We hire out handling cells to plants that package and test chips. Each cell moves finished packages between trays, beside the people who load them. Our customers run them two shifts a day, move them often and seldom treat them gently. We need a six-axis collaborative arm with a camera and a vacuum tool. It must hold its pose if power fails, stop on contact, and let a trapped person be freed. When something breaks, our depot must be able to exchange one joint and send the arm out again.

It is a middle-priced product: we compare prices, but a week out of hire costs us more than a better part. The maker is a small robot builder with its own machine shop. Simple moulds pay at this volume; tooling that needs tens of thousands of pieces does not. One fitter builds each arm with hand tools.

| Need | Target or limit |
|---|---|
| Volume | 600 a year |
| Payload | 6 kg including the tool, centred on the last axis within 100 mm of the tool face |
| Reach | 917 mm, second axis to last axis |
| Speed | first three axes 210°/s, last three 360°/s |
| Travel, bare arm | first and last axes ±360° |
| Repeatability | ±0.03 mm |
| Mass, bare arm | 25 kg at most |
| Picking | two packages of up to 50 g, 35 mm apart, turned by 90°; the cell gives 0.8 bar of vacuum |
| Camera height | adjustable by ±5 mm |
| Tool face | ISO 9409-1-50-4-M6 |
| Table | four M8 bolts from below on a 132 mm circle; foot within 280 mm across |
| Supply | our cabinet: 48 V DC, 30 A fuse, 260 W typical, two 24 V stop lines, 24 V standby, EtherCAT |
| Enclosure of the arm | IP54 |
| Exchange of one joint | one fitter, 4 hours |

---

**1. The outstretched arm sets the shoulder**

The worst case is the arm level, with the payload 100 mm beyond the tool face. From the first wrist axis the load can then lie √(105² + 196²) = 222 mm out, so its lever at the shoulder is 432 + 380 + 222 = 1,034 mm. The payload asks 6 × 9.81 × 1.034 = 61 N m, and the arm's own parts, from estimated masses, about 72. The shoulder must hold 133 N m, the elbow about 60 and the first wrist axis about 15.

**2. Offset links, with a drive at every axis**

A wrist whose three axes meet in one point is easier to calculate, but its motors would sit back in the forearm and drive through nested shafts or belts. A depot could not exchange one axis alone. I put a complete drive at each axis and set the links side by side. The axes lie 432 and 380 mm apart, and the wrist adds 105, which makes 917 mm. The forearm runs 131 mm beside the upper arm, so the tube clears the upper arm's widest end by 131 − 38 − 58 = 35 mm.

**3. Two joint sizes**

One size throughout would mean the fewest spares. But a large joint weighs about 4.2 kg and a small one 1.75. Large joints in the wrist would add some 60 N m at the shoulder: 193 in all, against a rating of 140. Small joints cannot hold the elbow, which needs 60 N m against their 24. So there are three large joints and three small ones. The base takes the large one too, because it carries the same tipping moment.

**4. Reducer, motor and brake**

Each joint has a strain wave reducer on crossed rollers: no backlash to speak of, a hollow middle, and a bearing that takes the link's bending. A planetary gear would need several stages for this ratio and would bring play. The flexspline is fixed and the circular spline is the output, so the true ratios are 101 and 81.

| | Large | Small |
|---|---|---|
| Lasting torque at 70% efficiency | 2.2 × 101 × 0.7 = 156 N m | 0.42 × 81 × 0.7 = 23.8 N m |
| Needed to hold | 133 | 15 |
| Reducer, mean / peak | 140 / 204 | 24 / 56 |
| Speed | 3,600 ÷ 101 × 6 = 214°/s | 4,900 ÷ 81 × 6 = 363°/s |
| Brake at the joint | 2 × 101 = 202 N m | 0.5 × 81 = 40.5 N m |

The spring-applied brake holds 1.5 times the shoulder's load without power.

**5. A joint built round its cables**

A full turn either way rules out cables looped round the outside of each joint. A tube that turns with the output runs through the hollow rotor, with a 14 mm bore in the large joints and 10 in the small. It also brings the output's angle to the rear. There both encoder rings lie in one plane under one control board, each 0.4 mm from its read head, set by a chosen shim.

The rear rotor bearing is clamped; the front one floats on a wave washer, so heat cannot jam the pair. In the large joint the rear one takes the gear's axial pull, estimated at 164 N, plus the washer's 120 N. The drive's heat goes through a pad, an aluminium spreader and three M4 posts into the brake plate and the casting.

**6. Seams a depot can open**

An outside bolt flange would need 7 mm screw heads beyond the 116 mm seam, about 130 mm across, with edges that catch hands. Instead a spigot enters a socket and radial screws hold it: twelve M4 at a large seam, eight M3 at a small one. At 204 N m each M4 carries 204 ÷ (0.0525 × 12) = 324 N. A 3 mm pin and a notch fix the angle. An O-ring seals the spigot. A silicone band hides the screws, and its lip presses an acetal ring across the running gap.

**7. Links sized for stiffness**

The upper arm is a 90 mm tube with a 4.5 mm wall. At 204 N m it sees 204,000 ÷ 24,600 = 8 MPa, so stiffness and castable walls decide, not strength. The forearm is standard 76.2 mm tube, bored to a 2.8 mm wall between its seats; there it stays below 204,000 ÷ 11,400 = 18 MPa.

**8. Harness inside, tool lines outside**

Loose, fine-stranded cores run from board to board. Each length that twists is held at both ends, clear of its plugs. Over an estimated 225 mm of free length, a full turn shears the skin of a 2.9 mm core by 1.45 × 2π ÷ 225 = 4%. Both stop lines reach every drive board, and either one removes torque and closes the brake. During a stop the cabinet's 24 V standby can open one chosen brake, so that a trapped person can be freed. At the shoulder up to 133 N m would then drop the arm: held open for 0.3 s, the brake would let its end fall half a metre. So the brake opens only in short pulses, while a helper lifts the arm off whoever lies under it. The first setting is 30 ms off the lining, and the next pulse waits until the arm is at rest. With an estimated 12 kg m² to move and no friction, the end falls ½ × 133 ÷ 12 × 0.03² × 1.034 = 0.005 m in that time, and 5 × 202 ÷ (202 − 133) = 15 mm by the time the brake has stopped it. The final length has to be found by test under full load, and so has whether a helper can raise the arm in such steps.

The tool's lines cannot follow: its two 6 mm switch leads alone exceed a 10 mm bore. They run in a 28 mm conduit along the links. That makes them easy to replace, and limits how far the arm may turn with this tool.

**9. Cups in front, camera beside**

Two sprung 10 mm cups stand 35 mm apart, each with its own passage, filter and vacuum switch, so one missed package is noticed. Inside the lip a cup is 8.6 mm across: 58 mm² × 0.08 N/mm² = 4.6 N, nine times a 50 g package's weight. The camera hangs beside the flange on a tongue and groove with two clamp screws. Its cage would meet the wrist, so the last axis is limited to −35° to +120° from its working pose.

**10. A plate that stays on the table**

A 254 mm steel plate is bolted from below. The arm stands on it with four M8 and two 8 mm dowels, one in a slot, so a replacement arm returns to the same place.

**Making**

- Housings, upper arm and elbow: cast A356, cored for the harness, then machined at the seats. The three large housings share one die.
- Base, forearm tube, cable tubes, brake plates: 6061, turned and milled. Output flanges: 7075. Rotor shafts: 42CrMo4.
- Caps: moulded PC-ABS with draft and ribs. Bands: moulded silicone.
- Retainers, heat spreaders and slide rings: flat, laser cut.
- Bought: reducers, frameless motors, brakes, bearings, seals, encoder rings, camera and vacuum parts.

**Assembly and service**

1. Fit lip seal, stator, wave washer and rotor; then brake plate, rear bearing, retainer and brake.
2. Fit reducer, output flange and cable tube from the other end.
3. Measure, choose the shims, and fit encoders and boards.
4. Build upward from the base, drawing each tested lead through while its seam is open.
5. Grip and plug the harness, then close the caps. Add tool and conduit last.
6. To exchange a joint: free the conduit where it is in the way, open its cap and its neighbours', unplug, roll back the bands and undo two seams. Calibrate afterwards.

**Check against the brief**

| Target | Verdict |
|---|---|
| 600 a year | suits the chosen tooling; capacity not costed |
| 6 kg | to be tested: 133 of 140 N m at the shoulder, on estimated masses and without the conduit's weight; parts and conduit have to be weighed and the sum redone before release |
| 917 mm | met: 917 |
| Speed | to be tested under load: 214 and 363°/s at the motors' rated speed, only 1 to 2% in hand |
| ±360°, bare arm | no stop prevents it; the harness's life in torsion is to be tested |
| ±0.03 mm | to be tested |
| 25 kg | met on an estimate of 21 to 22, without the 3.8 kg plate that stays on the table; to be weighed |
| Two packages, 90° turn | met: 35 mm apart, 4.6 N each, 155° of turn |
| Camera ±5 mm | met: ±6 |
| Tool face, table | met: standard face, 132 mm circle, 254 mm foot where 280 is allowed |
| Supply | 27 A peak estimated, under the 30 A fuse; 260 W to be tested; the harness carries both stop lines, the standby and EtherCAT |
| IP54, stop on contact | to be tested |
| Freeing a person | to be tested: the brake opens in pulses, and the arm sinks by an estimated 15 mm at most in each |
| Joint exchange in 4 h | to be tested |
| Two shifts a day, frequent moves | not shown: the life of reducers and bearings has to be worked out from the cells' loads and speeds before release; knocks are to be tested |
| Middle price | not costed |

Weak spots: travel has no hard stops, only limits in the controller. With the elbow folded towards its ±165° limit, the wrist can strike the upper arm, and the controller must keep them apart. A loader's hand or arm could be crushed there, so the controller gets safety-rated limits on elbow and wrist, which stop them while 120 mm is still open, the gap that ISO 13854 gives for an arm. Their angles, and which poses close to the shoulder they cost, have to be worked out. Close to the elbow no such limit helps, as the forearm passes as little as 35 mm beside the upper arm: a hand caught there depends on the stop on contact, whose force has to be measured in that gap. The conduit does not follow full turns, so the cell's motions must respect it.

The brake's pulses and the safe limits on elbow and wrist are settings of the controls, and have no shape in the model. Both hold up its release: no arm may go out on hire before they are set and tested.

design.py (build123d, millimetres) builds the pieces and their assembly, and ends with product, the parts list, where each made piece names the folder of its shop programs. Its other words: bodies: what moves as one, the first standing still; joins: how the copies of a body hold; cables: drawn only; order: each copy with the way it comes from, and how far; show: about six seconds of the product at work; stands: false if it is held, hung or bolted down; mounted: what a wall, door or bench holds; yearly: how many are made in a year; spec: the ratings, loads, sizes and flows of such a product; tools: tool points with their payload. Part 1 of 4:

FILE: design.py
"""Six-axis collaborative arm, 6 kg payload and 917 mm reach, with a camera and vacuum tool for chip packages."""

import functools
import math
from collections import defaultdict
from types import SimpleNamespace as Sizes

from build123d import *


Q1, Q2, Q3, Q5, Q6 = -23, 17, 125, 90, -67
Q4 = Q2 + Q3 - 90

# Links
UPPER_ARM, FOREARM = 432, 380  # between the axes
UPPER_D, UPPER_FLARE, UPPER_WALL = 90, 85, 4.5
FOREARM_D, FOREARM_WALL, FOREARM_OFFSET = 76.2, 4.76, 56  # 3 inch tube; its axis lies this far beside the elbow's seam
FOREARM_THIN = 2.8  # between its two seats the tube is bored out to this wall
ELBOW_LENGTH, ELBOW_WALL, ELBOW_SPIGOT, ELBOW_SCREWS = 85, 4, 20, 6
# Sections of the elbow from its seam to the forearm: inner point, outer point (along the forearm, along the axis), width
ELBOW_ROWS = [((58.2, -10), (-57.5, -27), 115.6), ((59.5, -13.5), (-49, -61), 112), ((62, -16), (-24, -87), 105),
              ((66, -17.2), (12, -97), 96), ((71, -17.7), (45, -96.5), 86), ((78, -17.9), (69, -94.6), 78.5)]
ELBOW_ENDS = ((4.5, 7), (12, 11))  # how far the inner and the outer line run straight on from each end

# Base and its plate
PLATE_D, PLATE_T = 254, 9.53
FOOT_D, FOOT_H, BASE_H, FLARE_R = 152, 20, 87, 102
FOOT_PCD, FOOT_SEAT, FOOT_SCALLOP = 132, 16, 14.5
FOOT_DOWEL, FOOT_DOWEL_DEPTH, FOOT_SLOT = 8, 7.5, 1  # one dowel stands in a hole, the other in a slot
BASE_BORE, BASE_BORE_H = 99, 50
COVER_D, COVER_T, COVER_SEAT, COVER_PCD, COVER_SCREWS = 120.5, 2.66, 2.9, 112, 8
INLET_Z, INLET_SEAT, INLET_M, INLET_PITCH, INLET_THREAD = 36, 62, 20, 1.5, 12  # socket at the back
INLET_HEXAGON, INLET_SPOT = 24, 35  # its spot face takes a socket spanner, 33 across

# Metric screws: pitch, clearance hole, cap head across, key, countersunk head across
SCREW = {2.5: Sizes(pitch=0.45, clear=2.9, head=4.5, key=2), 3: Sizes(pitch=0.5, clear=3.4, head=5.5, key=2.5, sunk=6.72),
         4: Sizes(pitch=0.7, clear=4.5, head=7, key=3, sunk=8.96), 5: Sizes(pitch=0.8, clear=5.5, head=8.5, key=4, sunk=11.2),
         6: Sizes(pitch=1, clear=6.6, head=10, key=5), 8: Sizes(pitch=1.25, clear=9, head=13, key=6)}
FIT, BOND, SLIP, LEAD_IN = 0.04, 0.05, 0.02, 0.5  # play of a pilot, of a bonded seat and of a bearing ring or pin that slides in; chamfer
FINE = 0.01  # play of each fit that centres the wave generator in its reducer (H6 and h5); together they leave it 0.03 off at the worst
TIGHT, SNUG, HUB_GRIP, RUBBER_GRIP = 0.02, 0.01, 0.04, 0.3  # interference of a pin, of a bearing ring that turns, of an encoder's hub and of a rubber seat

# Seams: a spigot with an O-ring in a socket, radial screws and a clocking pin under the green band
LARGE_SEAM = Sizes(name="Large", ring=116, width=11, lip=112, bore=105, land=104, spigot=104.94, throat=97, depth=11, gap=0.5, slide=1, screws=12, m=4, screw=10)
WRIST_SEAM = Sizes(name="Wrist", ring=84, width=9, lip=81, bore=75, land=74, spigot=74.94, throat=69, depth=9.5, gap=0.5, slide=1, screws=8, m=3, screw=8)
FOREARM_SEAM = Sizes(name="Forearm", ring=FOREARM_D, width=9, lip=73.2, bore=68, land=67.2, spigot=67.94, throat=56, depth=9.5, gap=0, slide=0, screws=8, m=3, screw=8)
SINK, BAND_STRETCH, BAND_UNDER = 0.25, 0.012, 0.3  # countersunk heads lie this far under a round face; a band is moulded this much too small, inside and out
BAND_LIP, BAND_LIP_T, BAND_SQUEEZE, SLIDE_PLAY = 2, 1, 0.5, 0.4  # the band's sealing lip and how far it is pressed back; play of the slide ring
O_CORD, O_GROOVE, O_DEPTH, O_LAND = 1.5, 2, 1.2, 1.8
NOSE_Z, RAMP_Z, RAMP = -3, -3.3, 20  # the O-ring passes the screw holes untouched, and a ramp leads it onto its land (ISO 3601-2)
FACE_CORD, FACE_GROOVE, FACE_DEPTH = 1, 1.35, 0.75  # O-rings in the reducer's two faces
PIN_D, PIN_L, PIN_OUT, NOTCH_W = 3, 8, 2.4, 3.1

# Ball bearings: bore, outside, width, number, grams
BEARINGS = {b[3]: b for b in ((30, 42, 7, 6806, 26), (25, 32, 4, 6705, 7), (17, 23, 4, 6703, 4), (12, 18, 4, 6701, 3))}

# Joints. z runs from the middle of the output seam to the cap
LARGE = Sizes(
    name="Large", seam=LARGE_SEAM, barrel=120, height=75, reach=70, top=146, split=121, crown=7, bead=6, pillar_r=43,
    wall=4, cap_wall=2.4, rib_r=50, floor=43, bed=41, deck=88, boss_r=41.5, plate_d=94, plate_t=8, flat=43,
    size=25, ratio=100, brim=88, gear=110, gear_pcd=102, spline=85, spline_pcd=77, teeth=63.5, face=-3, spline_w=10, race_z=11, seat=34, spline_seal=66, brim_seal=92,
    m=4, gear_screw=30, flange_screw=20, plate_screw=14, hub=46, hub_z=25, shaft_bore=20, shaft_room=22, shaft_pcd=25,
    front=BEARINGS[6806], front_z=34, rear=BEARINGS[6806], support=BEARINGS[6703], seal=(30, 37, 4), tube_seal=(17, 23, 3), washer=1.2, preload=120, snap_ring=(29.2, 2.3, 1.5),
    stator=70, stack=32, coil=5, rim=2.5, stator_bore=51, rotor_bore=40,
    brake=70, brake_l=16, brake_pcd=62, brake_m=3, brake_screw=25, brake_disc=2.5, brake_hub=8, read_head="iC-MU150", pole=1.5, motor_ring=64, output_ring=34,
    tube_bore=14, pillar=25, post=30, post_r=42.5, board_d=94, drive_hole=20, bridge_r=34, pad=(9, 41), plug_r=37, axis_plug_r=15, data_r=22,
    rise=51, bend=13, neck_r=48, neck_plug_r=37, bight=32, core=2.9, lead=2.1,
    rated=140, peak=204, speed=210, motor_torque=2.2, amps=16, rpm=3600, brake_torque=2,
    grams=Sizes(spline=170, flexspline=120, cam=160, outer=440, inner=420, stator=290, windings=185, magnets=154, brake=235, armature=42, disc=30, motor_ring=7, output_ring=3.5, snap_ring=2.6, shims=(0.9, 0.5)))
SMALL = Sizes(
    name="Wrist", seam=WRIST_SEAM, barrel=86, height=53, reach=52, top=108, split=88.5, crown=5, bead=5, pillar_r=31,
    wall=3.4, cap_wall=2.2, rib_r=35.5, floor=37, bed=34, deck=61, boss_r=29.5, plate_d=73, plate_t=4.5, flat=29,
    size=17, ratio=80, brim=63, gear=80, gear_pcd=74, spline=60, spline_pcd=54, teeth=43.2, face=-2.5, spline_w=6.5, race_z=8, seat=28, spline_seal=45, brim_seal=66,
    m=3, gear_screw=25, flange_screw=16, plate_screw=10, hub=37, hub_z=20, shaft_bore=15, shaft_room=17, shaft_pcd=20,
    front=BEARINGS[6705], front_z=26.5, rear=BEARINGS[6705], support=BEARINGS[6701], seal=(25, 32, 4), tube_seal=(12, 18, 3), washer=1, preload=60, snap_ring=(24.3, 1.4, 1.2),
    stator=50, stack=14, coil=4, rim=2, stator_bore=35, rotor_bore=28,
    brake=52, brake_l=12, brake_pcd=45, brake_m=2.5, brake_screw=18, brake_disc=1.8, brake_hub=6, read_head="iC-MU", pole=1.28, motor_ring=55, output_ring=29,
    tube_bore=10, pillar=20, post=25, post_r=32.5, board_d=70, drive_hole=17, bridge_r=22, pad=(6, 29), plug_r=27, axis_plug_r=11, data_r=17,
    rise=37, bend=10, neck_r=33.5, neck_plug_r=24.5, bight=23, core=2.2, lead=1.8,
    rated=24, peak=56, speed=360, motor_torque=0.42, amps=5.6, rpm=4900, brake_torque=0.5,
    grams=Sizes(spline=60, flexspline=58, cam=47, outer=175, inner=230, stator=74, windings=58, magnets=29, brake=85, armature=20, disc=13, motor_ring=6, output_ring=3, snap_ring=1, shims=(0.75, 0.25)))
CAP_SLOPE, CAP_DRAFT, CAP_FLOOR, SEALING_SCREW_L = 0.25, 1, 2.2, 6
CAP_RIBS, CAP_RIB_T, CAP_RIB_DRAFT, CAP_RIB_REACH, CAP_PLAY = (30, 110, 150, 220, 260, 330), 1.8, 0.6, 3.5, 0.1  # they centre the cap in the housing's bore
GASKET_T, GASKET_GAP, GASKET_W = 3, 2, 3.2  # foam, squeezed by a third: it takes up the 0.3 that board and posts may stray
GEAR_SCREWS, SPLINE_SCREWS, SHAFT_SCREWS, PLATE_SCREWS, PILLARS, PILLAR_ANGLE, POST_ANGLES = 12, 16, 6, 4, 3, 60, (80, 200, 280)
TUBE_WALL, BOSS_D, RIB_T, CAST_R, LEAD_NOTCH, PILOT_L, WAVE_WEB, BRIM_T, MAGNET_PLAY = 3.2, 8, 4, 1.6, 9, 3, 7, 3, 0.03
# The rear bearing locates the rotor both ways: its outer ring is clamped in the brake plate, its inner ring lies between a collar and a snap ring (groove, width, thickness).
# The front bearing floats on a wave washer, which pushes the same way as the gear draws the wave generator (164 and 66 N at peak torque)
RETAINER_T, RETAINER_NIP, RETAINER_PLAY, RING_LEDGE, SNAP_PLAY, SNAP_GAP = 2.28, 0.05, 0.3, 1.25, 0.1, 3
WASHER_T, WASHER_FREE, TUBE_FLOAT = 0.4, 2.5, 0.7  # the wave washer's strip and free height; room between what turns with the tube and with the rotor
# Encoders: the outer track of a ring has so many pole pairs, the inner one a pair less; the read head lies midway over both
MOTOR_PAIRS, OUTPUT_PAIRS, TRACK_PITCH, RING_W, RING_T, READ_HEAD, READ_GAP = 64, 32, 3.6, 7, 1, 0.9, 0.4
MOTOR_HUB_L, MOTOR_HUB_T, OUTPUT_HUB_L, OUTPUT_HUB_T, SET_SCREW, GUARD_T = 5, 2.5, 3.5, 1, (2.5, 4), 1
MOTOR_SHIM, OUTPUT_SHIM, SHIM_STEP = 0.6, 1, 0.05  # a shim under each hub is chosen to give READ_GAP; they take up 0.5 and 0.9 each way
ROTOR_TURN = -20  # the rotors stand where a key reaches the set screw past the pillar
SHAFT_LAND, FLANGE_WEB, FLANGE_HUB = 11, 3, 3  # what stays when shaft and output flange are lightened
BOARD_T, STANDOFF, STUD, HEXAGON, POST_NOTCH = 1.6, 6, {2.5: 5, 3: 5, 4: 7}, {2.5: 4.5, 3: 5, 4: 7}, 9  # thread length and width of pillars and posts
SPREADER_T, SPREADER_W, CLINCH_D, CLINCH_L, PAD_T = 2.28, 9, 4.2, 4, 1  # the pad is squeezed to 0.7 by the transistors
NECK_PLUG, AXIS_PLUG, DATA_PLUGS, MOTOR_PLUG, DATA_PITCH = 0, 120, 180, 240, 11  # where the plugs lie on the drive board
# Five kinds of plug, none of which enters another's socket. Those of the harness pass a cable guard one after the other
POWER = Sizes(plug="Plug", socket="Socket", w=10.2, body=10.2, h=5.2, plug_l=6, nose=5, socket_l=8, pins=2, pin=2, pitch=5, back=0)
SLIM = Sizes(plug="Slim plug", socket="Slim socket", w=6.9, body=7.5, h=4.4, plug_l=6, nose=5, socket_l=8, pins=2, pin=1.3, pitch=3.5, back=0)
SIGNAL = Sizes(plug="Signal plug", socket="Signal socket", w=8, body=9, h=4.2, plug_l=2, nose=2.7, socket_l=5.4)
DATA = Sizes(plug="Data plug", socket="Data socket", w=7.5, body=9.5, h=4.2, plug_l=3, nose=2.7, socket_l=4)
MOTOR = Sizes(plug="Motor plug", socket="Motor socket", w=14, body=14, h=6, plug_l=6, nose=5, socket_l=8, pins=3, pin=1.6, pitch=4.6, back=1)
LARGE.axis_plug, SMALL.axis_plug = POWER, SLIM
# The harness is of loose, fine-stranded cores made for torsion, with no jacket or screen. It has four lanes: 48 V, 0 V, EtherCAT's two twisted pairs with the earth, and the two stop lines
PLUS, MINUS, BUS, STOP = LANES = range(4)
BUS_D, STOP_D, LANE_GAP, BRAKE_LEAD, SENSOR_LEAD, CABLE_BEND = 2.2, 1.5, 0.1, 1.3, 0.8, 3.1  # the last is a bend's radius in diameters
BUS_RISE, BUS_DROP = 7, (11.5, 3)  # how high the signal cores cross the drive board, and how far before their plug they come down
# Each length that twists is held at both ends, short of its plugs: by rubber grips in two eyes of the heat spreader, and by a tie in base and tool flange
EYE_L, EYE_W, EYE_RIM, EYE_ARM, EYE_ARM_ANGLE = 14, 6, 2.5, 8, 150  # an eye lets the plugs through
GRIP_FLANGE, GRIP_BARB, GRIP_NOSE, GRIP_SLIT, GRIP_SQUEEZE, GRIP_MOUTH = 1, 0.5, 1.2, 0.8, 0.15, 0.6  # the squeeze is a share of a core's diameter
TIE_W, TIE_T, TIE_HEAD, TIE_PLAY = 2.5, 1, (5, 3.6, 4.7), 1
BRACKET_T, BRACKET_W, BRACKET_WAIST, BRACKET_REACH, BRACKET_HOLE = 1.52, 8, 5.5, 22, 3.2  # the tie bracket; its reach is from screw to tie
BASE_BIGHT, BASE_BRACKET, BASE_STANDOFF = ((-24, 0), (-24, 28), (28, 28), (28, 0)), (-32, 28), 25  # corners of the loop in the base, x towards the inlet
BOARD_TURN = 270 - MOTOR_PLUG  # the boards are drawn with the motor's socket at the bottom
STACK_R, STACK_W, STACK_L = 18, 3.4, 20.3  # the connector between the two boards

for j in (LARGE, SMALL):  # heights that follow from the above
    j.stack_z = j.bed + 1 + j.coil
    j.pilot_z = j.deck - PILOT_L
    j.shaft_z = j.face + WAVE_WEB
    j.brake_z = j.deck + j.plate_t
    j.retainer_z = j.brake_z - RETAINER_T
    j.rear_z = j.retainer_z - j.rear[2]
    j.flats_z = j.brake_z + TUBE_FLOAT
    j.hub_end = j.brake_z + 1 + j.brake_hub
    j.control_z = j.brake_z + j.pillar
    j.ring_z = j.control_z - READ_HEAD - READ_GAP - RING_T
    j.shaft_end = j.ring_z - OUTPUT_HUB_T - TUBE_FLOAT
    j.hub_shoulder = j.shaft_end - MOTOR_HUB_L - MOTOR_SHIM
    j.tube_end = j.ring_z - OUTPUT_HUB_T + OUTPUT_HUB_L
    j.lip_z = j.tube_end + OUTPUT_SHIM
    j.spreader_z = j.brake_z + j.post
    j.drive_z = j.spreader_z + CLINCH_L
    j.drive_top = j.drive_z + BOARD_T
    j.boss_z = j.drive_top + STANDOFF
    j.lead_z = j.stack_z + j.stack + j.coil / 2
    j.tube = j.support[0]
    j.drive_seat, j.hub_seat, j.drive_flats = (j.rear[0] - step for step in (1, 2, 3))
    j.support_z = j.shaft_end - j.tube_seal[2] - TUBE_FLOAT - j.support[2]
STACK_H = LARGE.drive_z - LARGE.control_z - BOARD_T

# Tool flange, face to ISO 9409-1-50-4-M6
FLANGE_BODY, FLANGE_L, ISO_RIM, ISO_RECESS, ISO_RECESS_L, ISO_PCD, ISO_PIN = 37, 43, 63, 31.5, 6, 50, 6
FLANGE_LEDGE, FLANGE_FLOOR, LEDGE_D, TOOL_BOARD_D, TOOL_BOARD_PCD = 28, 29, 55, 67, 60
RELIEF_D, RELIEF_W, LAND_ANGLE = 65, 9.525, 15  # the ledge is cut away under the board's tracks; its rim and a land round each screw carry the board and take its heat
PIN_WELL_D, PIN_WELL = 25, 33  # room for the socket's pins under the tool board
LIGHTS, LIGHT_Z, LIGHT_D, LIGHT_L = 6, 24.5, 3, 8
PORT_Z, PORT_SEAT, PORT_M, PORT_PITCH, PORT_THREAD = 15.5, 40.5, 8, 1, 11
PORT_HEXAGON, PORT_SPOT = 9, 15  # the spot face takes a socket spanner, 13.4 across
BUTTON_ANGLES, PORT_ANGLES, PORT_LEAD_R = (-75, -45), (75, 105), 22
TOOL_POWER, TOOL_DATA = (-9, -5), (-7, -15.7)  # backs of the two plugs on the tool board
TOOL_BIGHT, TOOL_STANDOFF = ((21, -7), (21, 15), (-20.5, 15)), 8  # corners of the harness's loop over the tool board; the pillar of its tie bracket

# Tool. x and y as in the product, z up from the flange face
ADAPTER_T, ADAPTER_SPIGOT, ADAPTER_PILOT, TOOL_PLATE_T, ADAPTER_BORE, TOOL_PIN_L = 20, 4, 25, 7.94, 20, 30
PLATE_WINDOWS = ((-12, -52, 34), (-50, -14, 28))  # x, y and diameter; they save weight
HEAD_POCKET, HEAD_POCKET_R = (20, 70, 17), 6  # width, height and depth, in the manifold's back
HEAD_X, HEAD_FRONT, HEAD_W, HEAD_D, HEAD_H = -21, -92, 72, 20, 81  # the vacuum manifold
NOZZLE_PITCH, INLET_PORT_Z, GAUGE_PORT_Z, AIR_BORE, HEAD_SCREW_PITCH, HEAD_THREAD = 35, -57, -78, 5, 60, 12
NOZZLE_M, NOZZLE_PITCH_M, NOZZLE_L, CUP_D, CUP_H = 8, 1, 46, 10, 6
ELBOW_OUT, ELBOW_RISE, NIPPLE_L, FILTER_D, FILTER_L, AIR_TUBE = 11, 12, 14, 13, 38, 4
RAIL_T, RAIL_H, RAIL_Z, RAIL_SCREW_PITCH, SWITCH_PITCH = 4.76, 32, -48, 52, 162
SWITCH, SWITCH_SCREW_PITCH, FITTING_L, RAIL_HOLE = 32, 20, 16, 13
# The tool's lines are tied down short of their ends: the tubes to a bracket between the filters, the switches' leads to ears of the rail, the light's to a bar of the cage
LINE_T, LINE_R, LINE_STEM, LINE_BAR, LINE_TIE_Z = 1.9, 2, 16, 9, 13.5
SWITCH_LEAD, LIGHT_LEAD, LIGHT_BOW, EAR_H, EAR_HEAD, LIGHT_TIE_Z = 6, 3, 22, 10, (10, 4), 72  # the ears lie behind the leads
CAGE_X, CAGE_Y = -119, -18  # the camera stands beside the flange, and looks down behind the left switch
CAGE, CAGE_T, CAGE_Z, CAGE_BAR, CAGE_BAR_L, CAGE_BAR_PITCH, CAGE_HOLE, CAGE_PCD = 76, 7.94, 11, 9.525, 74, 64, 42, 52
POST_T, POST_W, POST_SCREW_PITCH, POST_TOP, SLIDE_SHIFT = 12.7, 25.4, 14, 48, 6  # post and slide are of one bar size
SLIDE_Z, SLIDE_PITCH, SLIDE_TRAVEL, WASHER = 28, 12, 6, (5.3, 10, 1)  # two screws in a slot, reached from behind, set the camera's height
TONGUE_W, TONGUE_H, GROOVE_H, SLIDE_THREAD = 8, 2, 2.3, 12.5  # the slide's tongue runs in a groove of the post
HEAD_PIN_PITCH, POST_PIN_PITCH, PIN_SEAT = 38, 7, 4.5  # two pins each locate manifold and post on the tool plate
PIN_SLOT = 0.5  # the second pin of each pair, and the dowel beside the plate's pilot, stands in a slot that points to the first
CAMERA, CAMERA_H, CAMERA_NOSE, CAMERA_NOSE_L, CAMERA_FOOT, CAMERA_PLUG, C_MOUNT = 52, 62, 48, 42, 7, 14, 25.4
LENS_D, LENS_L, RING_LIGHT_D, RING_LIGHT_H, RING_LIGHT_THREAD = 40, 68, 70, 20, 8
PLATE_Z, HEAD_Z, HEAD_Y = -ADAPTER_T - TOOL_PLATE_T, -ADAPTER_T - TOOL_PLATE_T - HEAD_H, HEAD_FRONT + HEAD_D / 2  # undersides; middle
CAMERA_Z = CAGE_Z + 2 * CAGE_T + CAGE_BAR_L
CAGE_SCREW_Z = (CAGE_Z + CAGE_T / 2, CAMERA_Z - CAGE_T / 2)
POST_X, SLIDE_Y, POST_Y = CAGE_X + (CAGE + POST_T) / 2, CAGE_Y + SLIDE_SHIFT, CAGE_Y + SLIDE_SHIFT + POST_W - TONGUE_H
SLOT_L = SLIDE_PITCH + 2 * SLIDE_TRAVEL + 5 - SCREW[5].clear

# Conduit along the links
CONDUIT_D, STRAP_W, STRAP_T, STRAP_PULL, CONDUIT_RISE = 28, 16, 2.5, 0.2, 24
CONDUIT_PLAY = 1  # in the forearm's holders, where it slides; those of the upper arm grip it
UPPER_STRAPS, FOREARM_STRAPS = (93, 199), (96, 290)  # from the shoulder's seam, from the elbow's axis
UPPER_STRAP_TURN, FOREARM_STRAP_TURN = 95, -78
CONDUIT_FOOT = ((116, 72, 0), (172, 280, 95))  # corners of its path: on the table, with slack for the base's swing,
CONDUIT_LOOP = ((62, -30, 255), (80, -20, -170))  # over the elbow, from the nearest holders
CONDUIT_HEAD = (-78, 22)  # and over the wrist, before and behind its clamp
# The clamp stands under the conduit, on a plate that two screws of J6's cap hold
CLAMP_R, CLAMP_ANGLE, CLAMP_HEADING, CLAMP_H, CLAMP_W, CLAMP_WALL, CLAMP_SCREW_PITCH, CLAMP_THREAD = 39.5, 200, 258, 18, 16, 3.5, 24, 7
CLAMP_PLATE_T, CLAMP_PLATE_EDGE, BUSH = 4.76, 6.5, (3, 5.5, 4.2)  # a rubber bush seals each of the two screws: bore, outside and free length
# Points that the tool's lines hang through, from the flange face. They bow forward with slack for the arc that the cage leaves J6
VACUUM_SWAY = (((49, -123, 151), (44, -155, 117), (-10, -133, 66)), ((63, -112, 176), (87, -151, 142), (34, -133, 72)))
SWITCH_SWAY = (((27, -94, 150), (8, -106, 102), (-36, -98, 48), (-84, -84, 12)), ((67, -86, 172), (99, -116, 122), (82, -100, 48)))
CAMERA_SWAY = ((-44, -10, 186), (-44, -42, 218), (-72, -68, 231), (-105, -48, 218))
LIGHT_SWAY = ((34, -72, 136), (8, -62, 102), (-42, -40, 100), (-58, 0, 108), (-78, 26, 102))

UP, DOWN = (Align.CENTER, Align.CENTER, Align.MIN), (Align.CENTER, Align.CENTER, Align.MAX)
HERE, FLIP = Location(), Rot(180, 0, 0)


# ---------------------------------------------------------------- sketches and patterns

def polar(r, angle, z=0):
    return Vector(r * math.cos(math.radians(angle)), r * math.sin(math.radians(angle)), z)


def spaced(count, first=0):
    return [first + k * 360 / count for k in range(count)]


def upward(r, z, angles):
    """Places on a bolt circle, looking up."""
    return [Pos(polar(r, a, z)) for a in angles]


def downward(r, z, angles):
    return [Pos(polar(r, a, z)) * FLIP for a in angles]


def outward(r, z, angles):
    """Places round a cylinder, looking away from its axis."""
    return [Location(Plane(polar(r, a, z), x_dir=(0, 0, 1), z_dir=polar(1, a))) for a in angles]


def chamfered(points):
    """Points (r, z) of an outline; a third number breaks that corner by so much."""
    out = []
    for before, here, after in zip(points[-1:] + points[:-1], points, points[1:] + points[:1]):
        for near in (before, after) if len(here) == 3 else ():
            step = here[2] / math.dist(here[:2], near[:2])
            out.append((here[0] + (near[0] - here[0]) * step, here[1] + (near[1] - here[1]) * step))
        out += [here] if len(here) == 2 else []
    return out


def half_section(points):
    """The sketch that a round piece is revolved from."""
    with BuildSketch(Plane.XZ) as section:
        with BuildLine():
            Polyline(*chamfered(list(points)), close=True)
        make_face()
    return section.sketch


def cast_section(points):
    """The same for a cored room; here a third number rounds the corner."""
    with BuildSketch(Plane.XZ) as section:
        with BuildLine():
            Polyline(*[point[:2] for point in points], close=True)
        make_face()
        for r, z, radius in (point for point in points if len(point) == 3):
            fillet(vertices().sort_by_distance((r, z, 0))[0], radius)
    return section.sketch


def ring_section(inner, outer, low, high, edge=0):
    corner = (edge,) if edge else ()
    return half_section([(inner / 2, low, *corner), (outer / 2, low, *corner), (outer / 2, high, *corner), (inner / 2, high, *corner)])


def bore_section(points):
    """The sketch that a stepped bore is cut with; its points run from the mouth inward."""
    (r, mouth), floor = points[0][:2], points[-1][1]
    clear = mouth + math.copysign(1, mouth - floor)
    return half_section([(0, clear), (r + 1, clear), (r + 1, mouth), *points, (0, floor)])


@functools.cache
def tapped(m, depth, pitch=None):
    """A blind tapped hole down from z = 0: thread, then three pitches of tap drill."""
    pitch = pitch or SCREW[m].pitch
    with BuildPart() as hole:
        Cylinder(m / 2, depth, align=DOWN)
        Cylinder((m - pitch) / 2, depth + 3 * pitch, align=DOWN)
    return hole.part


# ---------------------------------------------------------------- seams

def seam_screw_angles(seam):
    return spaced(seam.screws, 180 / seam.screws)


def seam_screw_places(seam):
    return outward(seam.lip / 2 - SINK, -seam.gap / 2, seam_screw_angles(seam))


def seam_pin_place(seam):
    return outward(seam.bore / 2 + PIN_OUT - PIN_L, -seam.gap / 2, [0])[0]


def o_ring_z(seam):
    return -seam.depth + O_LAND + O_GROOVE / 2


def socket_outside(seam):
    """The band's groove and the lip, from the shoulder to the mouth."""
    return [(seam.ring / 2, -seam.width / 2), (seam.lip / 2, -seam.width / 2), (seam.lip / 2, seam.width / 2 - seam.gap)]


def ramp_end(seam):
    return RAMP_Z - (seam.bore - seam.land) / 2 / math.tan(math.radians(RAMP))


def socket_inside(seam):
    """From the mouth over the ramp and the O-ring's land to the shoulder on which the spigot stops."""
    return [(seam.bore / 2, seam.width / 2 - seam.gap, LEAD_IN), (seam.bore / 2, RAMP_Z), (seam.land / 2, ramp_end(seam)), (seam.land / 2, -seam.depth)]


def spigot_nose(seam):
    return seam.land - (seam.bore - seam.spigot)


def o_ring_root(seam):
    return seam.land - 2 * O_DEPTH


def spigot_outside(seam):
    """From the spigot's end up over its O-ring groove to the step that carries the screws."""
    r, root, z = spigot_nose(seam) / 2, o_ring_root(seam) / 2, o_ring_z(seam)
    groove = [(r, z - O_GROOVE / 2), (root, z - O_GROOVE / 2), (root, z + O_GROOVE / 2), (r, z + O_GROOVE / 2)]
    return [(r, -seam.depth, LEAD_IN), *groove, (r, NOSE_Z), (seam.spigot / 2, NOSE_Z)]


def o_ring_bore(seam):
    return round(seam.land - 2 * O_CORD)


def sunk_holes(places, m, depth):
    with BuildPart() as holes:
        with Locations(*places):
            Cylinder(SCREW[m].clear / 2, depth, align=DOWN)
            add(countersink(m))
    return holes.part


def countersink(m):
    head = SCREW[m].sunk / 2
    with BuildPart() as cone:
        revolve(half_section([(0, -head), (head + 1, 1), (0, 1)]), Axis.Z)
    return cone.part


def socket_holes(seam):
    """Countersunk holes through a socket's lip, and the notch for the clocking pin."""
    with BuildPart() as holes:
        add(sunk_holes(seam_screw_places(seam), seam.m, (seam.lip - seam.bore) / 2 + 1))
        with Locations((seam.bore / 2 - 1, 0, -seam.gap / 2 - PIN_D / 2 - 0.5)):
            Box((seam.ring - seam.bore) / 2 + 2, NOTCH_W, seam.width, align=(Align.MIN, Align.CENTER, Align.MIN))
    return holes.part


def spigot_holes(seam, inside):
    """Tapped holes through a spigot's wall, and the reamed hole of the clocking pin."""
    with BuildPart() as holes:
        with Locations(*outward(inside / 2 - 1, -seam.gap / 2, seam_screw_angles(seam))):
            Cylinder(seam.m / 2, (seam.bore - inside) / 2 + 2, align=UP)
        with Locations(*outward(inside / 2 - 1, -seam.gap / 2, [0])):
            Cylinder((PIN_D - TIGHT) / 2, (seam.bore - inside) / 2 + 2, align=UP)
    return holes.part


def band_section(seam):
    """As moulded; its lip is drawn into the face that it presses on."""
    bore, outer = round(seam.lip * (1 - BAND_STRETCH), 1) / 2, seam.ring / 2 - BAND_UNDER
    tip = seam.width / 2 - seam.slide + BAND_SQUEEZE
    return [(bore, -seam.width / 2), (outer, -seam.width / 2, 0.4), (outer, tip), (outer - BAND_LIP_T, tip), (outer - BAND_LIP_T - 0.1, tip - BAND_LIP), (bore, tip - BAND_LIP)]


def band(seam):
    """Hides the screws, and seals the seam: its lip presses the slide ring onto the next piece."""
    with BuildPart() as ring:
        revolve(half_section(band_section(seam)), Axis.Z)
    return ring.part


def slide_ring_sizes(seam):
    return seam.lip + SLIDE_PLAY, seam.ring


def slide_ring(seam):
    """Spans the running gap, so that acetal rubs and not rubber"""
    bore, outside = slide_ring_sizes(seam)
    with BuildPart() as ring:
        with BuildSketch():
            Circle(outside / 2)
            Circle(bore / 2, mode=Mode.SUBTRACT)
        extrude(amount=seam.slide)
    return ring.part


def make_large_slide_ring():
    return slide_ring(LARGE_SEAM)


def make_wrist_slide_ring():
    return slide_ring(WRIST_SEAM)


def make_large_band():
    return band(LARGE_SEAM)


def make_wrist_band():
    return band(WRIST_SEAM)


def make_forearm_band():
    return band(FOREARM_SEAM)


# ---------------------------------------------------------------- joint housings and caps

def neck_frame(j):
    """The seam at a housing's neck; z points out of the neck."""
    return Location(Plane((j.reach, 0, j.height), x_dir=(0, 0, 1), z_dir=(1, 0, 0)))


def cap_plane(j, lift=0):
    """The slanted seam under the cap."""
    return Plane((0, 0, j.split + lift), x_dir=(1, 0, CAP_SLOPE), z_dir=(-CAP_SLOPE, 0, 1))


def neck_ring(j, seam, t):
    """One section of the neck: t runs from the round seam (0) to just under the barrel's skin (1)."""
    barrel, points = j.barrel / 2, []
    for angle in spaced(32, 5):
        y, z, _ = polar(seam.ring / 2, angle)
        corner = Vector(math.sqrt(barrel**2 - y**2), y, z)
        normal, radial = Vector(corner.X, y, 0).normalized(), Vector(0, y, z).normalized()
        run = j.barrel * (0.045 + 0.11 * math.sin(math.radians(2 * angle)) ** 2 + 0.05 * radial.Y**2)
        end = corner + (radial - normal * radial.dot(normal)).normalized() * run
        end = Vector(end.X, end.Y, 0).normalized() * (barrel - 0.5) + Vector(0, 0, end.Z)
        start = Vector(j.reach - seam.width / 2, y, z)
        points.append(start * (1 - t) ** 2 + corner * 2 * t * (1 - t) + end * t**2 + Vector(0, 0, j.height))
    return points


def loop(points):
    return Wire(Edge.make_spline(points, periodic=True, parameters=list(range(len(points) + 1))))


def neck(j, seam):
    """The neck flows from its round seam into the barrel."""
    rings = [loop(neck_ring(j, seam, k / 6)) for k in range(7)]
    root = loop([Vector(-5, 0.8 * p.Y, p.Z) for p in neck_ring(j, seam, 1)])
    skin, inside = Shell.make_loft(rings), Shell.make_loft([rings[-1], root], ruled=True)
    return Solid(Shell([Face(rings[0]), *skin.faces(), *inside.faces(), Face(root)])).fix()


def barrel_outside(j):
    end = j.seam.width / 2
    return [(j.seam.ring / 2, end), (j.barrel / 2 - 0.1 * (j.barrel - j.seam.ring), end + j.barrel - j.seam.ring), (j.barrel / 2, end + 2 * (j.barrel - j.seam.ring))]


def housing_skin(j, seam, top):
    with BuildPart() as skin:
        revolve(half_section([(0, j.seam.width / 2), *barrel_outside(j), (j.barrel / 2, top), (0, top)]), Axis.Z)
        add(neck(j, seam))
    return skin.part


def boss_angles():
    return spaced(PLATE_SCREWS, 45)


def cap_seat(j):
    """Radius and lower end of the bore in which the cap's ribs stand."""
    return j.barrel / 2 - j.wall, j.split - CAP_SLOPE * j.barrel / 2 - GASKET_GAP - CAP_RIB_REACH - 1


def housing_room(j, seam, top, deck, stock=0):
    """The cored room round the motor tube and in the neck, where the harness runs; stock is left in the cap's seat."""
    (inner, low), tube = cap_seat(j), j.stator / 2 + TUBE_WALL
    wall = [(inner, low), (inner - stock, low + stock), (inner - stock, top)] if stock else [(inner, top)]
    with BuildPart() as room:
        with BuildSketch(Plane.YZ):
            with Locations((0, j.height)):
                Circle(seam.ring / 2 - j.wall - 0.5)
        extrude(amount=j.reach - j.seam.depth - j.wall)
        with BuildSketch(Plane.YZ):
            with Locations((0, j.height)):
                Circle(seam.throat / 2)
        extrude(amount=j.barrel / 2 + 2.5)
        split(bisect_by=Plane.XY.offset(j.floor), keep=Keep.TOP)
        with BuildSketch(Plane.YZ.offset(j.barrel / 2 + 2)):
            with Locations((0, j.height)):
                Circle(seam.throat / 2)
        extrude(amount=j.barrel / 2)
        revolve(cast_section([(0, j.floor), (inner, j.floor, CAST_R), *wall, (0, top)]), Axis.Z)
        revolve(cast_section([(0, j.seat), (tube + 3, j.seat), (tube + 3, j.floor), (tube, j.floor, CAST_R), (tube, deck), (0, deck)]), Axis.Z, mode=Mode.SUBTRACT)  # motor tube
        with BuildSketch(Plane.XY):  # bosses for the brake plate
            with PolarLocations(j.boss_r - 1, PLATE_SCREWS, boss_angles()[0]):
                SlotCenterToCenter(2, BOSS_D)
        extrude(amount=deck, mode=Mode.SUBTRACT)
        with BuildSketch(Plane.XY):  # ribs from the motor tube to the wall
            with PolarLocations(j.barrel / 2, 3, 90, 270):
                Rectangle(j.barrel / 2, RIB_T)
        extrude(amount=j.stack_z + j.stack / 2, mode=Mode.SUBTRACT)
        with Locations(Rot(0, 0, MOTOR_PLUG) * Pos(0, 0, j.lead_z - 2.5)):  # way out for the motor's lead
            Box(tube + 1, LEAD_NOTCH, j.top - j.lead_z - 10, align=(Align.MIN, Align.CENTER, Align.MIN))
    return room.part


def gear_room(j):
    """Cast recess inside the reducer's seat, and the hub that reaches into the flexspline."""
    return [(j.brim / 2, j.seat), (j.brim / 2 - 1.5, j.seat + 1.5), (j.hub / 2, j.seat + 1.5, 3.5), (j.hub / 2, j.hub_z)]


def reducer_bore(j):
    return [(j.gear / 2, j.seam.width / 2, LEAD_IN), (j.gear / 2, j.seat)]


def motor_bore(j):
    """From the deck down over the seats of stator, front bearing and wave washer."""
    stator, coils, bearing = (j.stator + BOND) / 2, j.stator / 2 - j.rim + 1, (j.front[1] + FINE) / 2
    return [(stator, j.deck, LEAD_IN), (stator, j.stack_z), (coils, j.stack_z), (coils, j.bed), (bearing, j.bed, LEAD_IN), (bearing, j.front_z - j.washer)]


def seal_bore(j):
    """From the reducer's side over the lip seal's seat, and through the shoulder between seal and bearing."""
    seal, shoulder = j.seal[1] / 2, j.hub_z + j.seal[2]
    return [(seal, j.hub_z, LEAD_IN), (seal, shoulder), (seal - 1, shoulder), (seal - 1, j.front_z + 1)]


def housing_body(j, seam):
    """A housing with its cored rooms and turned seats, before the neck gets its end."""
    with BuildPart() as case:
        add(housing_skin(j, seam, j.top))
        add(housing_room(j, seam, j.top, j.deck), mode=Mode.SUBTRACT)
        revolve(bore_section([*reducer_bore(j), *gear_room(j)]), Axis.Z, mode=Mode.SUBTRACT)
        revolve(bore_section(motor_bore(j)), Axis.Z, mode=Mode.SUBTRACT)
        revolve(bore_section(seal_bore(j)), Axis.Z, mode=Mode.SUBTRACT)
        split(bisect_by=cap_plane(j, -GASKET_GAP), keep=Keep.BOTTOM)
        with Locations(*upward(j.gear_pcd / 2, j.seat, gear_angles())):
            Cylinder(j.m / 2, j.floor - j.seat + 1, align=UP, mode=Mode.SUBTRACT)
        with Locations(*upward(j.boss_r, j.deck, boss_angles())):
            add(tapped(3, 8), mode=Mode.SUBTRACT)
    return case.part


def socket_housing(j):
    seam, frame = j.seam, neck_frame(j)
    axis = Axis(frame.position, (1, 0, 0))
    with BuildPart() as case:
        add(housing_body(j, seam))
        revolve(frame * ring_section(seam.land - 1, seam.lip, -seam.width / 2 - 1, seam.width / 2 - seam.gap), axis)
        revolve(frame * bore_section(socket_inside(seam)), axis, mode=Mode.SUBTRACT)
        add(frame * socket_holes(seam), mode=Mode.SUBTRACT)
    return case.part


def make_large_housing():
    return socket_housing(LARGE)


def make_wrist_housing():
    return socket_housing(SMALL)


def make_first_wrist_housing():
    """Its neck ends in a spigot for the forearm tube."""
    seam, frame = FOREARM_SEAM, neck_frame(SMALL) * FLIP
    root = seam.width / 2 + 1
    with BuildPart() as case:
        add(housing_body(SMALL, seam))
        spigot = [*spigot_outside(seam), (seam.spigot / 2, root), (seam.throat / 2, root), (seam.throat / 2, -seam.depth)]
        revolve(frame * half_section(spigot), Axis(frame.position, (1, 0, 0)))
        add(frame * spigot_holes(seam, seam.throat), mode=Mode.SUBTRACT)
    return case.part


def pillar_angles():
    return spaced(PILLARS, PILLAR_ANGLE)


def cap_solid(j, radius, top, crown):
    """A drafted cup shape with a chamfered, rounded crown; it starts under the lowest point of the seam."""
    low = j.split - CAP_SLOPE * j.barrel / 2 - 2
    rim = radius - (top - low) * math.tan(math.radians(CAP_DRAFT))
    with BuildPart() as cup:
        with BuildSketch(Plane.XZ) as section:
            with BuildLine():
                Polyline(*chamfered([(0, low), (radius, low), (rim, top, crown), (0, top)]), close=True)
            make_face()
            fillet([v for v in section.vertices() if v.X > 1 and v.Y > low + 1], crown * 0.6)
        revolve(axis=Axis.Z)
    return cup.part


def cap_outside(j):
    with BuildPart() as outside:
        add(cap_solid(j, j.barrel / 2 + 0.2, j.top, j.crown))
        split(bisect_by=cap_plane(j, j.bead), keep=Keep.BOTTOM)  # the bead along the rim
        add(cap_solid(j, j.barrel / 2 - 0.7, j.top, j.crown))
    return outside.part


def cap_inside(j):
    ceiling = j.top - j.cap_wall
    with BuildPart() as room:
        add(cap_solid(j, j.barrel / 2 - j.cap_wall, j.top, j.crown))
        split(bisect_by=cap_plane(j, j.bead - j.cap_wall), keep=Keep.BOTTOM)  # keeps the wall even behind the bead
        add(cap_solid(j, j.barrel / 2 - 0.7 - j.cap_wall, ceiling, j.crown - 0.6 * j.cap_wall))
        with Locations(*upward(j.pillar_r, 0, pillar_angles())):  # bosses, which seat on the drive board's pillars
            add(turned([(0, j.boss_z), (4.7, j.boss_z), (5, ceiling - 0.6), (5.6, ceiling), (0, ceiling)]), mode=Mode.SUBTRACT)
    return room.part


def cap_holes(j):
    seat = j.boss_z + CAP_FLOOR
    with BuildPart() as holes:
        with Locations(*upward(j.pillar_r, seat, pillar_angles())):
            Cone(3.05, 3.25, j.top - seat + 1, align=UP)
            Cylinder(SCREW[3].clear / 2, CAP_FLOOR, align=DOWN)
    return holes.part


def cap_rib(j, angle):
    """Runs down the wall and past the gasket into the housing, so that a knock on the cap goes into the casting"""
    seat, top, wall = cap_seat(j)[0] - CAP_PLAY, j.top - 1, j.barrel / 2 - 2
    rim = j.split + CAP_SLOPE * polar(seat, angle).X
    tip, draft = rim - GASKET_GAP - CAP_RIB_REACH, math.tan(math.radians(CAP_RIB_DRAFT))
    taper = (top - tip) * draft
    with BuildPart() as rib:
        revolve(half_section([(j.rib_r, top), (wall, top, j.crown), (wall, rim + 1.5), (seat, rim + 1.5), (seat - 6 * draft, tip, 0.8), (j.rib_r + taper, tip)]), Axis.Z)
        with BuildSketch(Plane.YZ):
            Polygon((CAP_RIB_T / 2, top), (-CAP_RIB_T / 2, top), (taper - CAP_RIB_T / 2, tip), (CAP_RIB_T / 2 - taper, tip), align=None)
        extrude(amount=j.barrel, mode=Mode.INTERSECT)
    return rib.part


def cap(j):
    with BuildPart() as lid:
        add(cap_outside(j))
        add(cap_inside(j), mode=Mode.SUBTRACT)
        add(cap_holes(j), mode=Mode.SUBTRACT)
        split(bisect_by=cap_plane(j), keep=Keep.TOP)
        for angle in CAP_RIBS:
            with Locations(Rot(0, 0, angle)):
                add(cap_rib(j, angle))
    return lid.part


def make_large_cap():
    return cap(LARGE)


def make_wrist_cap():
    return cap(SMALL)


def gasket_radii(j):
    """Half axes of the gasket's outer and inner edge, lying flat."""
    stretch, outer = math.hypot(1, CAP_SLOPE), j.barrel / 2 - 0.3
    return (outer * stretch, outer), ((outer - GASKET_W) * stretch, outer - GASKET_W)


def gasket(j):
    outer, inner = gasket_radii(j)
    with BuildPart() as ring:
        with BuildSketch():
            Ellipse(*outer)
            Ellipse(*inner, mode=Mode.SUBTRACT)
        extrude(amount=GASKET_T)
    return ring.part


def make_large_gasket():
    return gasket(LARGE)


def make_wrist_gasket():
    return gasket(SMALL)


# ---------------------------------------------------------------- base and links

def foot_angles():
    return spaced(4, 45)


def cover_angles():
    return spaced(COVER_SCREWS, 180 / COVER_SCREWS)


def anchor_angles():
    return spaced(4, 67.5)


def cover_groove():
    """Inside and outside of the groove for the cover's O-ring, which is that of the large seams."""
    inner = o_ring_bore(LARGE_SEAM)
    return inner, inner + 2 * O_GROOVE


def make_base_plate():
    with BuildPart() as plate:
        Cylinder(PLATE_D / 2, PLATE_T, align=UP)
        with PolarLocations(FOOT_PCD / 2, 4, foot_angles()[0]):
            Hole(8 / 2)
        with PolarLocations(FOOT_PCD / 2, 2):
            Hole((FOOT_DOWEL - TIGHT) / 2)
        with Locations(*upward(FOOT_PCD / 2, 0, anchor_angles())):  # tapped M8 for bolts from under the table
            Hole(8 / 2)
    return plate.part


def base_flare():
    """Ends of the hollow arc between the foot and the seam."""
    return (FOOT_D / 2, FOOT_H), (LARGE_SEAM.ring / 2, BASE_H - LARGE_SEAM.width / 2 - 4)


def base_socket(points):
    return [(p[0], p[1] + BASE_H, *p[2:]) for p in points]


def base_inside():
    """From the underside up to the socket's shoulder."""
    throat = LARGE_SEAM.throat / 2
    return [(COVER_D / 2 + 0.25, 0), (COVER_D / 2 + 0.25, COVER_SEAT), (BASE_BORE / 2, COVER_SEAT), (BASE_BORE / 2, BASE_BORE_H),
            (throat, BASE_BORE_H + 15), (throat, BASE_H - LARGE_SEAM.depth)]


def inlet_place():
    return outward(INLET_SEAT, INLET_Z, [90])[0]


def make_base():
    low, high = base_flare()
    seam = LARGE_SEAM
    with BuildPart() as base:
        with BuildSketch(Plane.XZ):
            with BuildLine():
                RadiusArc(low, high, FLARE_R)
                Polyline(*chamfered([high, *base_socket(socket_outside(seam) + socket_inside(seam)), *base_inside()[::-1], (FOOT_D / 2, 0, LEAD_IN), low]))
            make_face()
        revolve(axis=Axis.Z)
        with Locations(*upward(FOOT_PCD / 2, FOOT_SEAT, foot_angles())):
            Cylinder(FOOT_SCALLOP / 2, BASE_H, align=UP, mode=Mode.SUBTRACT)
            Cylinder(SCREW[8].clear / 2, FOOT_SEAT, align=DOWN, mode=Mode.SUBTRACT)
        with BuildSketch():
            with Locations((FOOT_PCD / 2, 0)):
                Circle((FOOT_DOWEL + SLIP) / 2)
            with Locations((-FOOT_PCD / 2, 0)):
                SlotCenterToCenter(FOOT_SLOT, FOOT_DOWEL + FIT)
        extrude(amount=FOOT_DOWEL_DEPTH, mode=Mode.SUBTRACT)
        revolve(ring_section(*cover_groove(), COVER_SEAT, COVER_SEAT + O_DEPTH), Axis.Z, mode=Mode.SUBTRACT)
        with Locations(*downward(COVER_PCD / 2, COVER_SEAT, cover_angles())):
            add(tapped(3, 7), mode=Mode.SUBTRACT)
        with Locations(inlet_place()):
            Cylinder(INLET_SPOT / 2, FOOT_D / 4, align=UP, mode=Mode.SUBTRACT)
            Cylinder(INLET_M / 2, INLET_SEAT / 2, align=DOWN, mode=Mode.SUBTRACT)
        add(Pos(0, 0, BASE_H) * socket_holes(seam), mode=Mode.SUBTRACT)
    return base.part


def base_bracket_place():
    """Under the tie bracket's screw."""
    return Rot(0, 0, 90) * Pos(*BASE_BRACKET)


def make_base_cover():
    with BuildPart() as cover:
        Cylinder(COVER_D / 2, COVER_T, align=UP)
        with Locations(base_bracket_place()):
            Hole(CLINCH_D / 2)
        add(sunk_holes(downward(COVER_PCD / 2, 0, cover_angles()), 3, COVER_T), mode=Mode.SUBTRACT)
    return cover.part


UPPER_L = UPPER_ARM - 2 * LARGE.reach  # between its two seams
UPPER_THROAT = 91


def upper_flare(inset):
    """Start, middle and end of the arc by which the upper arm narrows from the seam to its tube."""
    start, drop = LARGE_SEAM.width / 2, (LARGE_SEAM.ring - UPPER_D) / 2
    return [(UPPER_D / 2 + drop * k**2 - inset, UPPER_FLARE - (UPPER_FLARE - start) * k) for k in (1, 0.5, 0)]


def upper_half_skin():
    """The lower half of the upper arm, solid, from the shoulder of its spigot to its middle."""
    start, middle, end = upper_flare(0)
    with BuildPart() as half:
        with BuildSketch(Plane.XZ):
            with BuildLine():
                ThreePointArc(start, middle, end)
                Polyline(end, (end[0], UPPER_L / 2), (0, UPPER_L / 2), (0, start[1]), start)
            make_face()
        revolve(axis=Axis.Z)
    return half.part


def upper_half_room(start_z):
    """The lower half of the core: the spigot's throat, then an even wall."""
    start, middle, end = upper_flare(UPPER_WALL)
    behind = (start[0] - 3.2, start[1] + 11)
    with BuildPart() as half:
        with BuildSketch(Plane.XZ):
            with BuildLine():
                ThreePointArc(behind, middle, end)
                Polyline(end, (end[0], UPPER_L / 2), (0, UPPER_L / 2), (0, start_z), (UPPER_THROAT / 2, start_z), (UPPER_THROAT / 2, start[1] + 3), behind)
            make_face()
        revolve(axis=Axis.Z)
    return half.part


def upper_far_end():
    return Pos(0, 0, UPPER_L) * FLIP


def make_upper_arm():
    seam = LARGE_SEAM
    with BuildPart() as half:
        add(upper_half_skin())
        revolve(half_section([*spigot_outside(seam), (seam.spigot / 2, seam.width / 2), (0, seam.width / 2), (0, -seam.depth)]), Axis.Z)
        add(upper_half_room(-seam.depth), mode=Mode.SUBTRACT)
        add(spigot_holes(seam, UPPER_THROAT), mode=Mode.SUBTRACT)
    with BuildPart() as arm:
        add(half.part)
        with Locations(upper_far_end()):  # the far end is the same
            add(half.part)
    return arm.part


def forearm_frame():
    """The seam between elbow and forearm tube; z runs along the forearm."""
    return Location(Plane((ELBOW_LENGTH, 0, -FOREARM_OFFSET), x_dir=(0, 0, -1), z_dir=(1, 0, 0)))


def half_oval(middle, across, aside):
    points = [middle + across * p.X + aside * p.Y for p in (polar(1, angle) for angle in range(0, 181, 15))]
    return Edge.make_spline(points, [aside * math.pi / 12, aside * -math.pi / 12], parameters=list(range(13)), scale=False)

def elbow_loft(inset):
    """The elbow turns and narrows from the joint's seam to the forearm tube."""
    ring, tube, start = LARGE_SEAM.ring / 2, FOREARM_D / 2, -LARGE_SEAM.width / 2
    rows = [((ring, start), (-ring, start), 2 * ring), *ELBOW_ROWS, ((ELBOW_LENGTH, tube - FOREARM_OFFSET), (ELBOW_LENGTH, -tube - FOREARM_OFFSET), 2 * tube)]
    steps = list(range(len(rows)))
    inner, outer = (Edge.make_spline([(row[k][0], row[2] / 2, row[k][1]) for row in rows], [(0, 0, -lead), (run, 0, 0)], parameters=steps, scale=False)
                    for k, (lead, run) in enumerate(ELBOW_ENDS))
    sections = []
    for k in range(3 * steps[-1] + 1):
        a, b = (Vector(curve.geom_adaptor().Value(k / 3)) for curve in (inner, outer))
        middle, across = Vector(a.X + b.X, 0, a.Z + b.Z) / 2, Vector(a.X - b.X, 0, a.Z - b.Z) / 2
        across -= across.normalized() * inset
        sections.append([half_oval(middle, across, Vector(0, (a.Y - inset) * side, 0)) for side in (1, -1)])
    skin = [Shell.make_loft([Wire(half) for half in halves]).face() for halves in zip(*sections)]
    return Solid(Shell([Face(Wire(sections[0])), *skin, Face(Wire(sections[-1]))])).fix()


def elbow_room(past):
    """The core: an even wall between the two throats, which run past the ends."""
    with BuildPart() as room:
        add(elbow_loft(ELBOW_WALL))
        split(bisect_by=Plane.XY.offset(-LARGE_SEAM.depth - ELBOW_WALL), keep=Keep.BOTTOM)
        split(bisect_by=Plane.YZ.offset(ELBOW_LENGTH - ELBOW_WALL), keep=Keep.BOTTOM)
        with Locations((0, 0, past)):
            Cylinder(LARGE_SEAM.throat / 2, past + LARGE_SEAM.depth + ELBOW_WALL + 2, align=DOWN)
        with Locations(forearm_frame() * Pos(0, 0, -2 * ELBOW_WALL)):
            Cylinder(FOREARM_SEAM.throat / 2, 2 * ELBOW_WALL + ELBOW_SPIGOT + past, align=UP)
    return room.part


def elbow_screw_angles():
    return spaced(ELBOW_SCREWS, 30)


def elbow_screw_places():
    return outward(FOREARM_D / 2 - SINK, ELBOW_SPIGOT / 2, elbow_screw_angles())


def make_elbow():
    seam, frame = LARGE_SEAM, forearm_frame()
    with BuildPart() as elbow:
        add(elbow_loft(0))
        revolve(ring_section(seam.land - 1, seam.lip, -seam.width / 2 - 1, seam.width / 2 - seam.gap), Axis.Z)
        spigot = [(0, -1), ((FOREARM_SEAM.bore - BOND) / 2, -1), ((FOREARM_SEAM.bore - BOND) / 2, ELBOW_SPIGOT, LEAD_IN), (0, ELBOW_SPIGOT)]
        revolve(frame * half_section(spigot), Axis(frame.position, (1, 0, 0)))
        add(elbow_room(1), mode=Mode.SUBTRACT)
        revolve(bore_section(socket_inside(seam)), Axis.Z, mode=Mode.SUBTRACT)
        add(socket_holes(seam), mode=Mode.SUBTRACT)
        with Locations(*[frame * place for place in elbow_screw_places()]):
            Cylinder(3 / 2, (FOREARM_D - FOREARM_SEAM.throat) / 2 + 1, align=DOWN, mode=Mode.SUBTRACT)
    return elbow.part


TUBE_SEAM = FOREARM - SMALL.reach - ELBOW_LENGTH  # from the tube's elbow end to the middle of its wrist seam


def forearm_tube_outline():
    """Outside from the elbow to the wrist, and inside back."""
    seam, stock = FOREARM_SEAM, FOREARM_D / 2 - FOREARM_WALL
    outside = [(FOREARM_D / 2, 0), *[(r, z + TUBE_SEAM) for r, z in socket_outside(seam)]]
    socket = [(r, z + TUBE_SEAM, *edge) for r, z, *edge in socket_inside(seam)[:-1]]
    wrist = [*socket, (seam.land / 2, TUBE_SEAM - seam.depth - 1), (stock, TUBE_SEAM - seam.depth - 1)]
    elbow = [(seam.bore / 2, 0, LEAD_IN), (seam.bore / 2, ELBOW_SPIGOT + 1), (stock, ELBOW_SPIGOT + 1)]
    return outside, wrist, elbow


def forearm_relief():
    """The thin wall, from the elbow to the wrist."""
    stock, thin, start, end = FOREARM_D / 2 - FOREARM_WALL, FOREARM_D / 2 - FOREARM_THIN, ELBOW_SPIGOT + 4, TUBE_SEAM - FOREARM_SEAM.depth - 4
    return [(stock, start), (thin, start), (thin, end), (stock, end)]


def make_forearm_tube():
    outside, wrist, elbow = forearm_tube_outline()
    with BuildPart() as tube:
        revolve(half_section([*outside, *wrist, *forearm_relief()[::-1], *elbow[::-1]]), Axis.Z)
        add(sunk_holes(elbow_screw_places(), 3, FOREARM_WALL + 1), mode=Mode.SUBTRACT)
        add(Pos(0, 0, TUBE_SEAM) * socket_holes(FOREARM_SEAM), mode=Mode.SUBTRACT)
    return tube.part


def flange_outside():
    seam = WRIST_SEAM
    rim = (ISO_RIM - FIT) / 2
    return [(rim, -FLANGE_L, LEAD_IN), (rim, -FLANGE_BODY), (seam.ring / 2, -FLANGE_BODY, 2), *socket_outside(seam)]


def flange_inside():
    seam = WRIST_SEAM
    return [*socket_inside(seam), (seam.throat / 2, -seam.depth), (seam.throat / 2, -FLANGE_LEDGE), (LEDGE_D / 2, -FLANGE_LEDGE), (LEDGE_D / 2, -FLANGE_FLOOR)]


def flange_recess():
    return [(ISO_RECESS / 2, -FLANGE_L, LEAD_IN), (ISO_RECESS / 2, ISO_RECESS_L - FLANGE_L)]


def light_places():
    return outward(WRIST_SEAM.ring / 2, -LIGHT_Z, spaced(LIGHTS))


def ledge_reliefs():
    """Their middle lines, from land to land."""
    angles = tool_board_angles()
    return [CenterArc((0, 0), (RELIEF_D - RELIEF_W) / 2, angle + LAND_ANGLE, 360 / len(angles) - 2 * LAND_ANGLE) for angle in angles]


def make_tool_flange():
    """Its face is ISO 9409-1-50-4-M6."""
    wall, reliefs = (WRIST_SEAM.ring - WRIST_SEAM.throat) / 2 + 1, ledge_reliefs()
    with BuildPart() as flange:
        revolve(half_section([*flange_outside(), *flange_inside(), (0, -FLANGE_FLOOR), (0, ISO_RECESS_L - FLANGE_L), *flange_recess()[::-1]]), Axis.Z)
        Cylinder(PIN_WELL_D / 2, PIN_WELL, align=DOWN, mode=Mode.SUBTRACT)
        with BuildSketch(Plane.XY.offset(-FLANGE_FLOOR)):
            for line in reliefs:
                SlotArc(line, RELIEF_W)
        extrude(amount=FLANGE_FLOOR - FLANGE_LEDGE, mode=Mode.SUBTRACT)
        add(socket_holes(WRIST_SEAM), mode=Mode.SUBTRACT)
        with Locations(*downward(ISO_PCD / 2, -FLANGE_L, iso_angles())):
            add(tapped(6, 8.6), mode=Mode.SUBTRACT)
        with Locations((ISO_PCD / 2, 0, -FLANGE_L)):
            Cylinder(ISO_PIN / 2, ISO_PIN + 1, align=UP, mode=Mode.SUBTRACT)
        with Locations(*upward(TOOL_BOARD_PCD / 2, -FLANGE_LEDGE, tool_board_angles())):
            add(tapped(2.5, 5.5), mode=Mode.SUBTRACT)
        with Locations(*light_places()):
            Cylinder(LIGHT_D / 2, 2 * wall, mode=Mode.SUBTRACT)
        with Locations(*outward(PORT_SEAT, -PORT_Z, BUTTON_ANGLES + PORT_ANGLES)):
            Cylinder(PORT_SPOT / 2, wall, align=UP, mode=Mode.SUBTRACT)
            Cylinder(PORT_M / 2, wall, align=DOWN, mode=Mode.SUBTRACT)
    return flange.part


# ---------------------------------------------------------------- made pieces inside a joint

def spline_angles():
    return spaced(SPLINE_SCREWS)


def flange_screw_seat(j):
    return -j.seam.depth + j.m + 0.4


def output_flange_outline(j):
    """Outside from the spigot's end to the rim, and the pocket for the circular spline with the tube's seat."""
    seam, top = j.seam, j.seam.width / 2
    outside = [*spigot_outside(seam), (seam.spigot / 2, top, LEAD_IN)]
    pocket = [(j.spline / 2, top, LEAD_IN), (j.spline / 2, j.face), (j.tube / 2, j.face, 0.3), (j.tube / 2, -seam.depth)]
    return outside, pocket


def flange_relief(j):
    """Inside, outside and floor of the recess between the tube's hub and the screws."""
    return j.tube + 2 * FLANGE_HUB, j.spline_pcd - SCREW[j.m].head - 4, j.face - FLANGE_WEB


def output_flange(j):
    outside, pocket = output_flange_outline(j)
    inner, outer, floor = flange_relief(j)
    with BuildPart() as flange:
        revolve(half_section([*outside, *pocket]), Axis.Z)
        revolve(ring_section(inner, outer, -j.seam.depth, floor), Axis.Z, mode=Mode.SUBTRACT)
        with Locations(*downward(j.spline_pcd / 2, -j.seam.depth, spline_angles())):
            CounterBoreHole(SCREW[j.m].clear / 2, SCREW[j.m].head / 2 + 0.5, flange_screw_seat(j) + j.seam.depth, j.seam.depth)
        add(spigot_holes(j.seam, j.spline), mode=Mode.SUBTRACT)
    return flange.part


def make_large_output_flange():
    return output_flange(LARGE)


def make_wrist_output_flange():
    return output_flange(SMALL)


def cable_tube_outline(j):
    """Bonded into the output flange; its far end runs in a bearing and a seal in the rotor shaft, and carries the output encoder's hub."""
    bonded, body, seat, shoulder = (j.tube - BOND) / 2, j.tube / 2 + 0.75, (j.tube - SLIP) / 2, j.support_z - TUBE_FLOAT
    return [(bonded, -j.seam.depth, 0.3), (bonded, j.face), (body, j.face), (body, shoulder), (seat, shoulder), (seat, j.tube_end, 0.3)]


def cable_tube(j):
    with BuildPart() as tube:
        revolve(half_section([*cable_tube_outline(j), (j.tube_bore / 2, j.tube_end), (j.tube_bore / 2, -j.seam.depth)]), Axis.Z)
    return tube.part


def make_large_cable_tube():
    return cable_tube(LARGE)


def make_wrist_cable_tube():
    return cable_tube(SMALL)


def rotor_shaft_outline(j):
    """Outside from the wave generator to the encoder's hub, and the seat of the tube's bearing and seal."""
    seat, collar, magnets = (j.front[0] + SNUG) / 2, j.front[0] / 2 + 1, (j.rotor_bore - MAGNET_PLAY) / 2
    stop, stack_end, front_end, hub = j.rotor_bore / 2 + 1.5, j.stack_z + j.stack, j.front_z + j.front[2], j.hub_shoulder
    outside = [(seat, j.shaft_z, LEAD_IN), (seat, front_end), (collar, front_end), (collar, j.stack_z - 2), (stop, j.stack_z - 2), (stop, j.stack_z),
               (magnets, j.stack_z), (magnets, stack_end, 0.25), (collar, stack_end), (collar, j.rear_z), (seat, j.rear_z), (seat, j.flats_z, 0.3),
               (j.drive_seat / 2, j.flats_z), (j.drive_seat / 2, hub), ((j.hub_seat - FIT) / 2, hub), ((j.hub_seat - FIT) / 2, j.shaft_end, 0.3)]
    inside = [((j.support[1] - SNUG) / 2, j.shaft_end, 0.3), ((j.support[1] - SNUG) / 2, j.support_z), (j.shaft_room / 2, j.support_z)]
    return outside, inside


def snap_groove(j):
    """Its ends, behind the rear bearing."""
    return j.retainer_z, j.retainer_z + j.snap_ring[2] + SNAP_PLAY
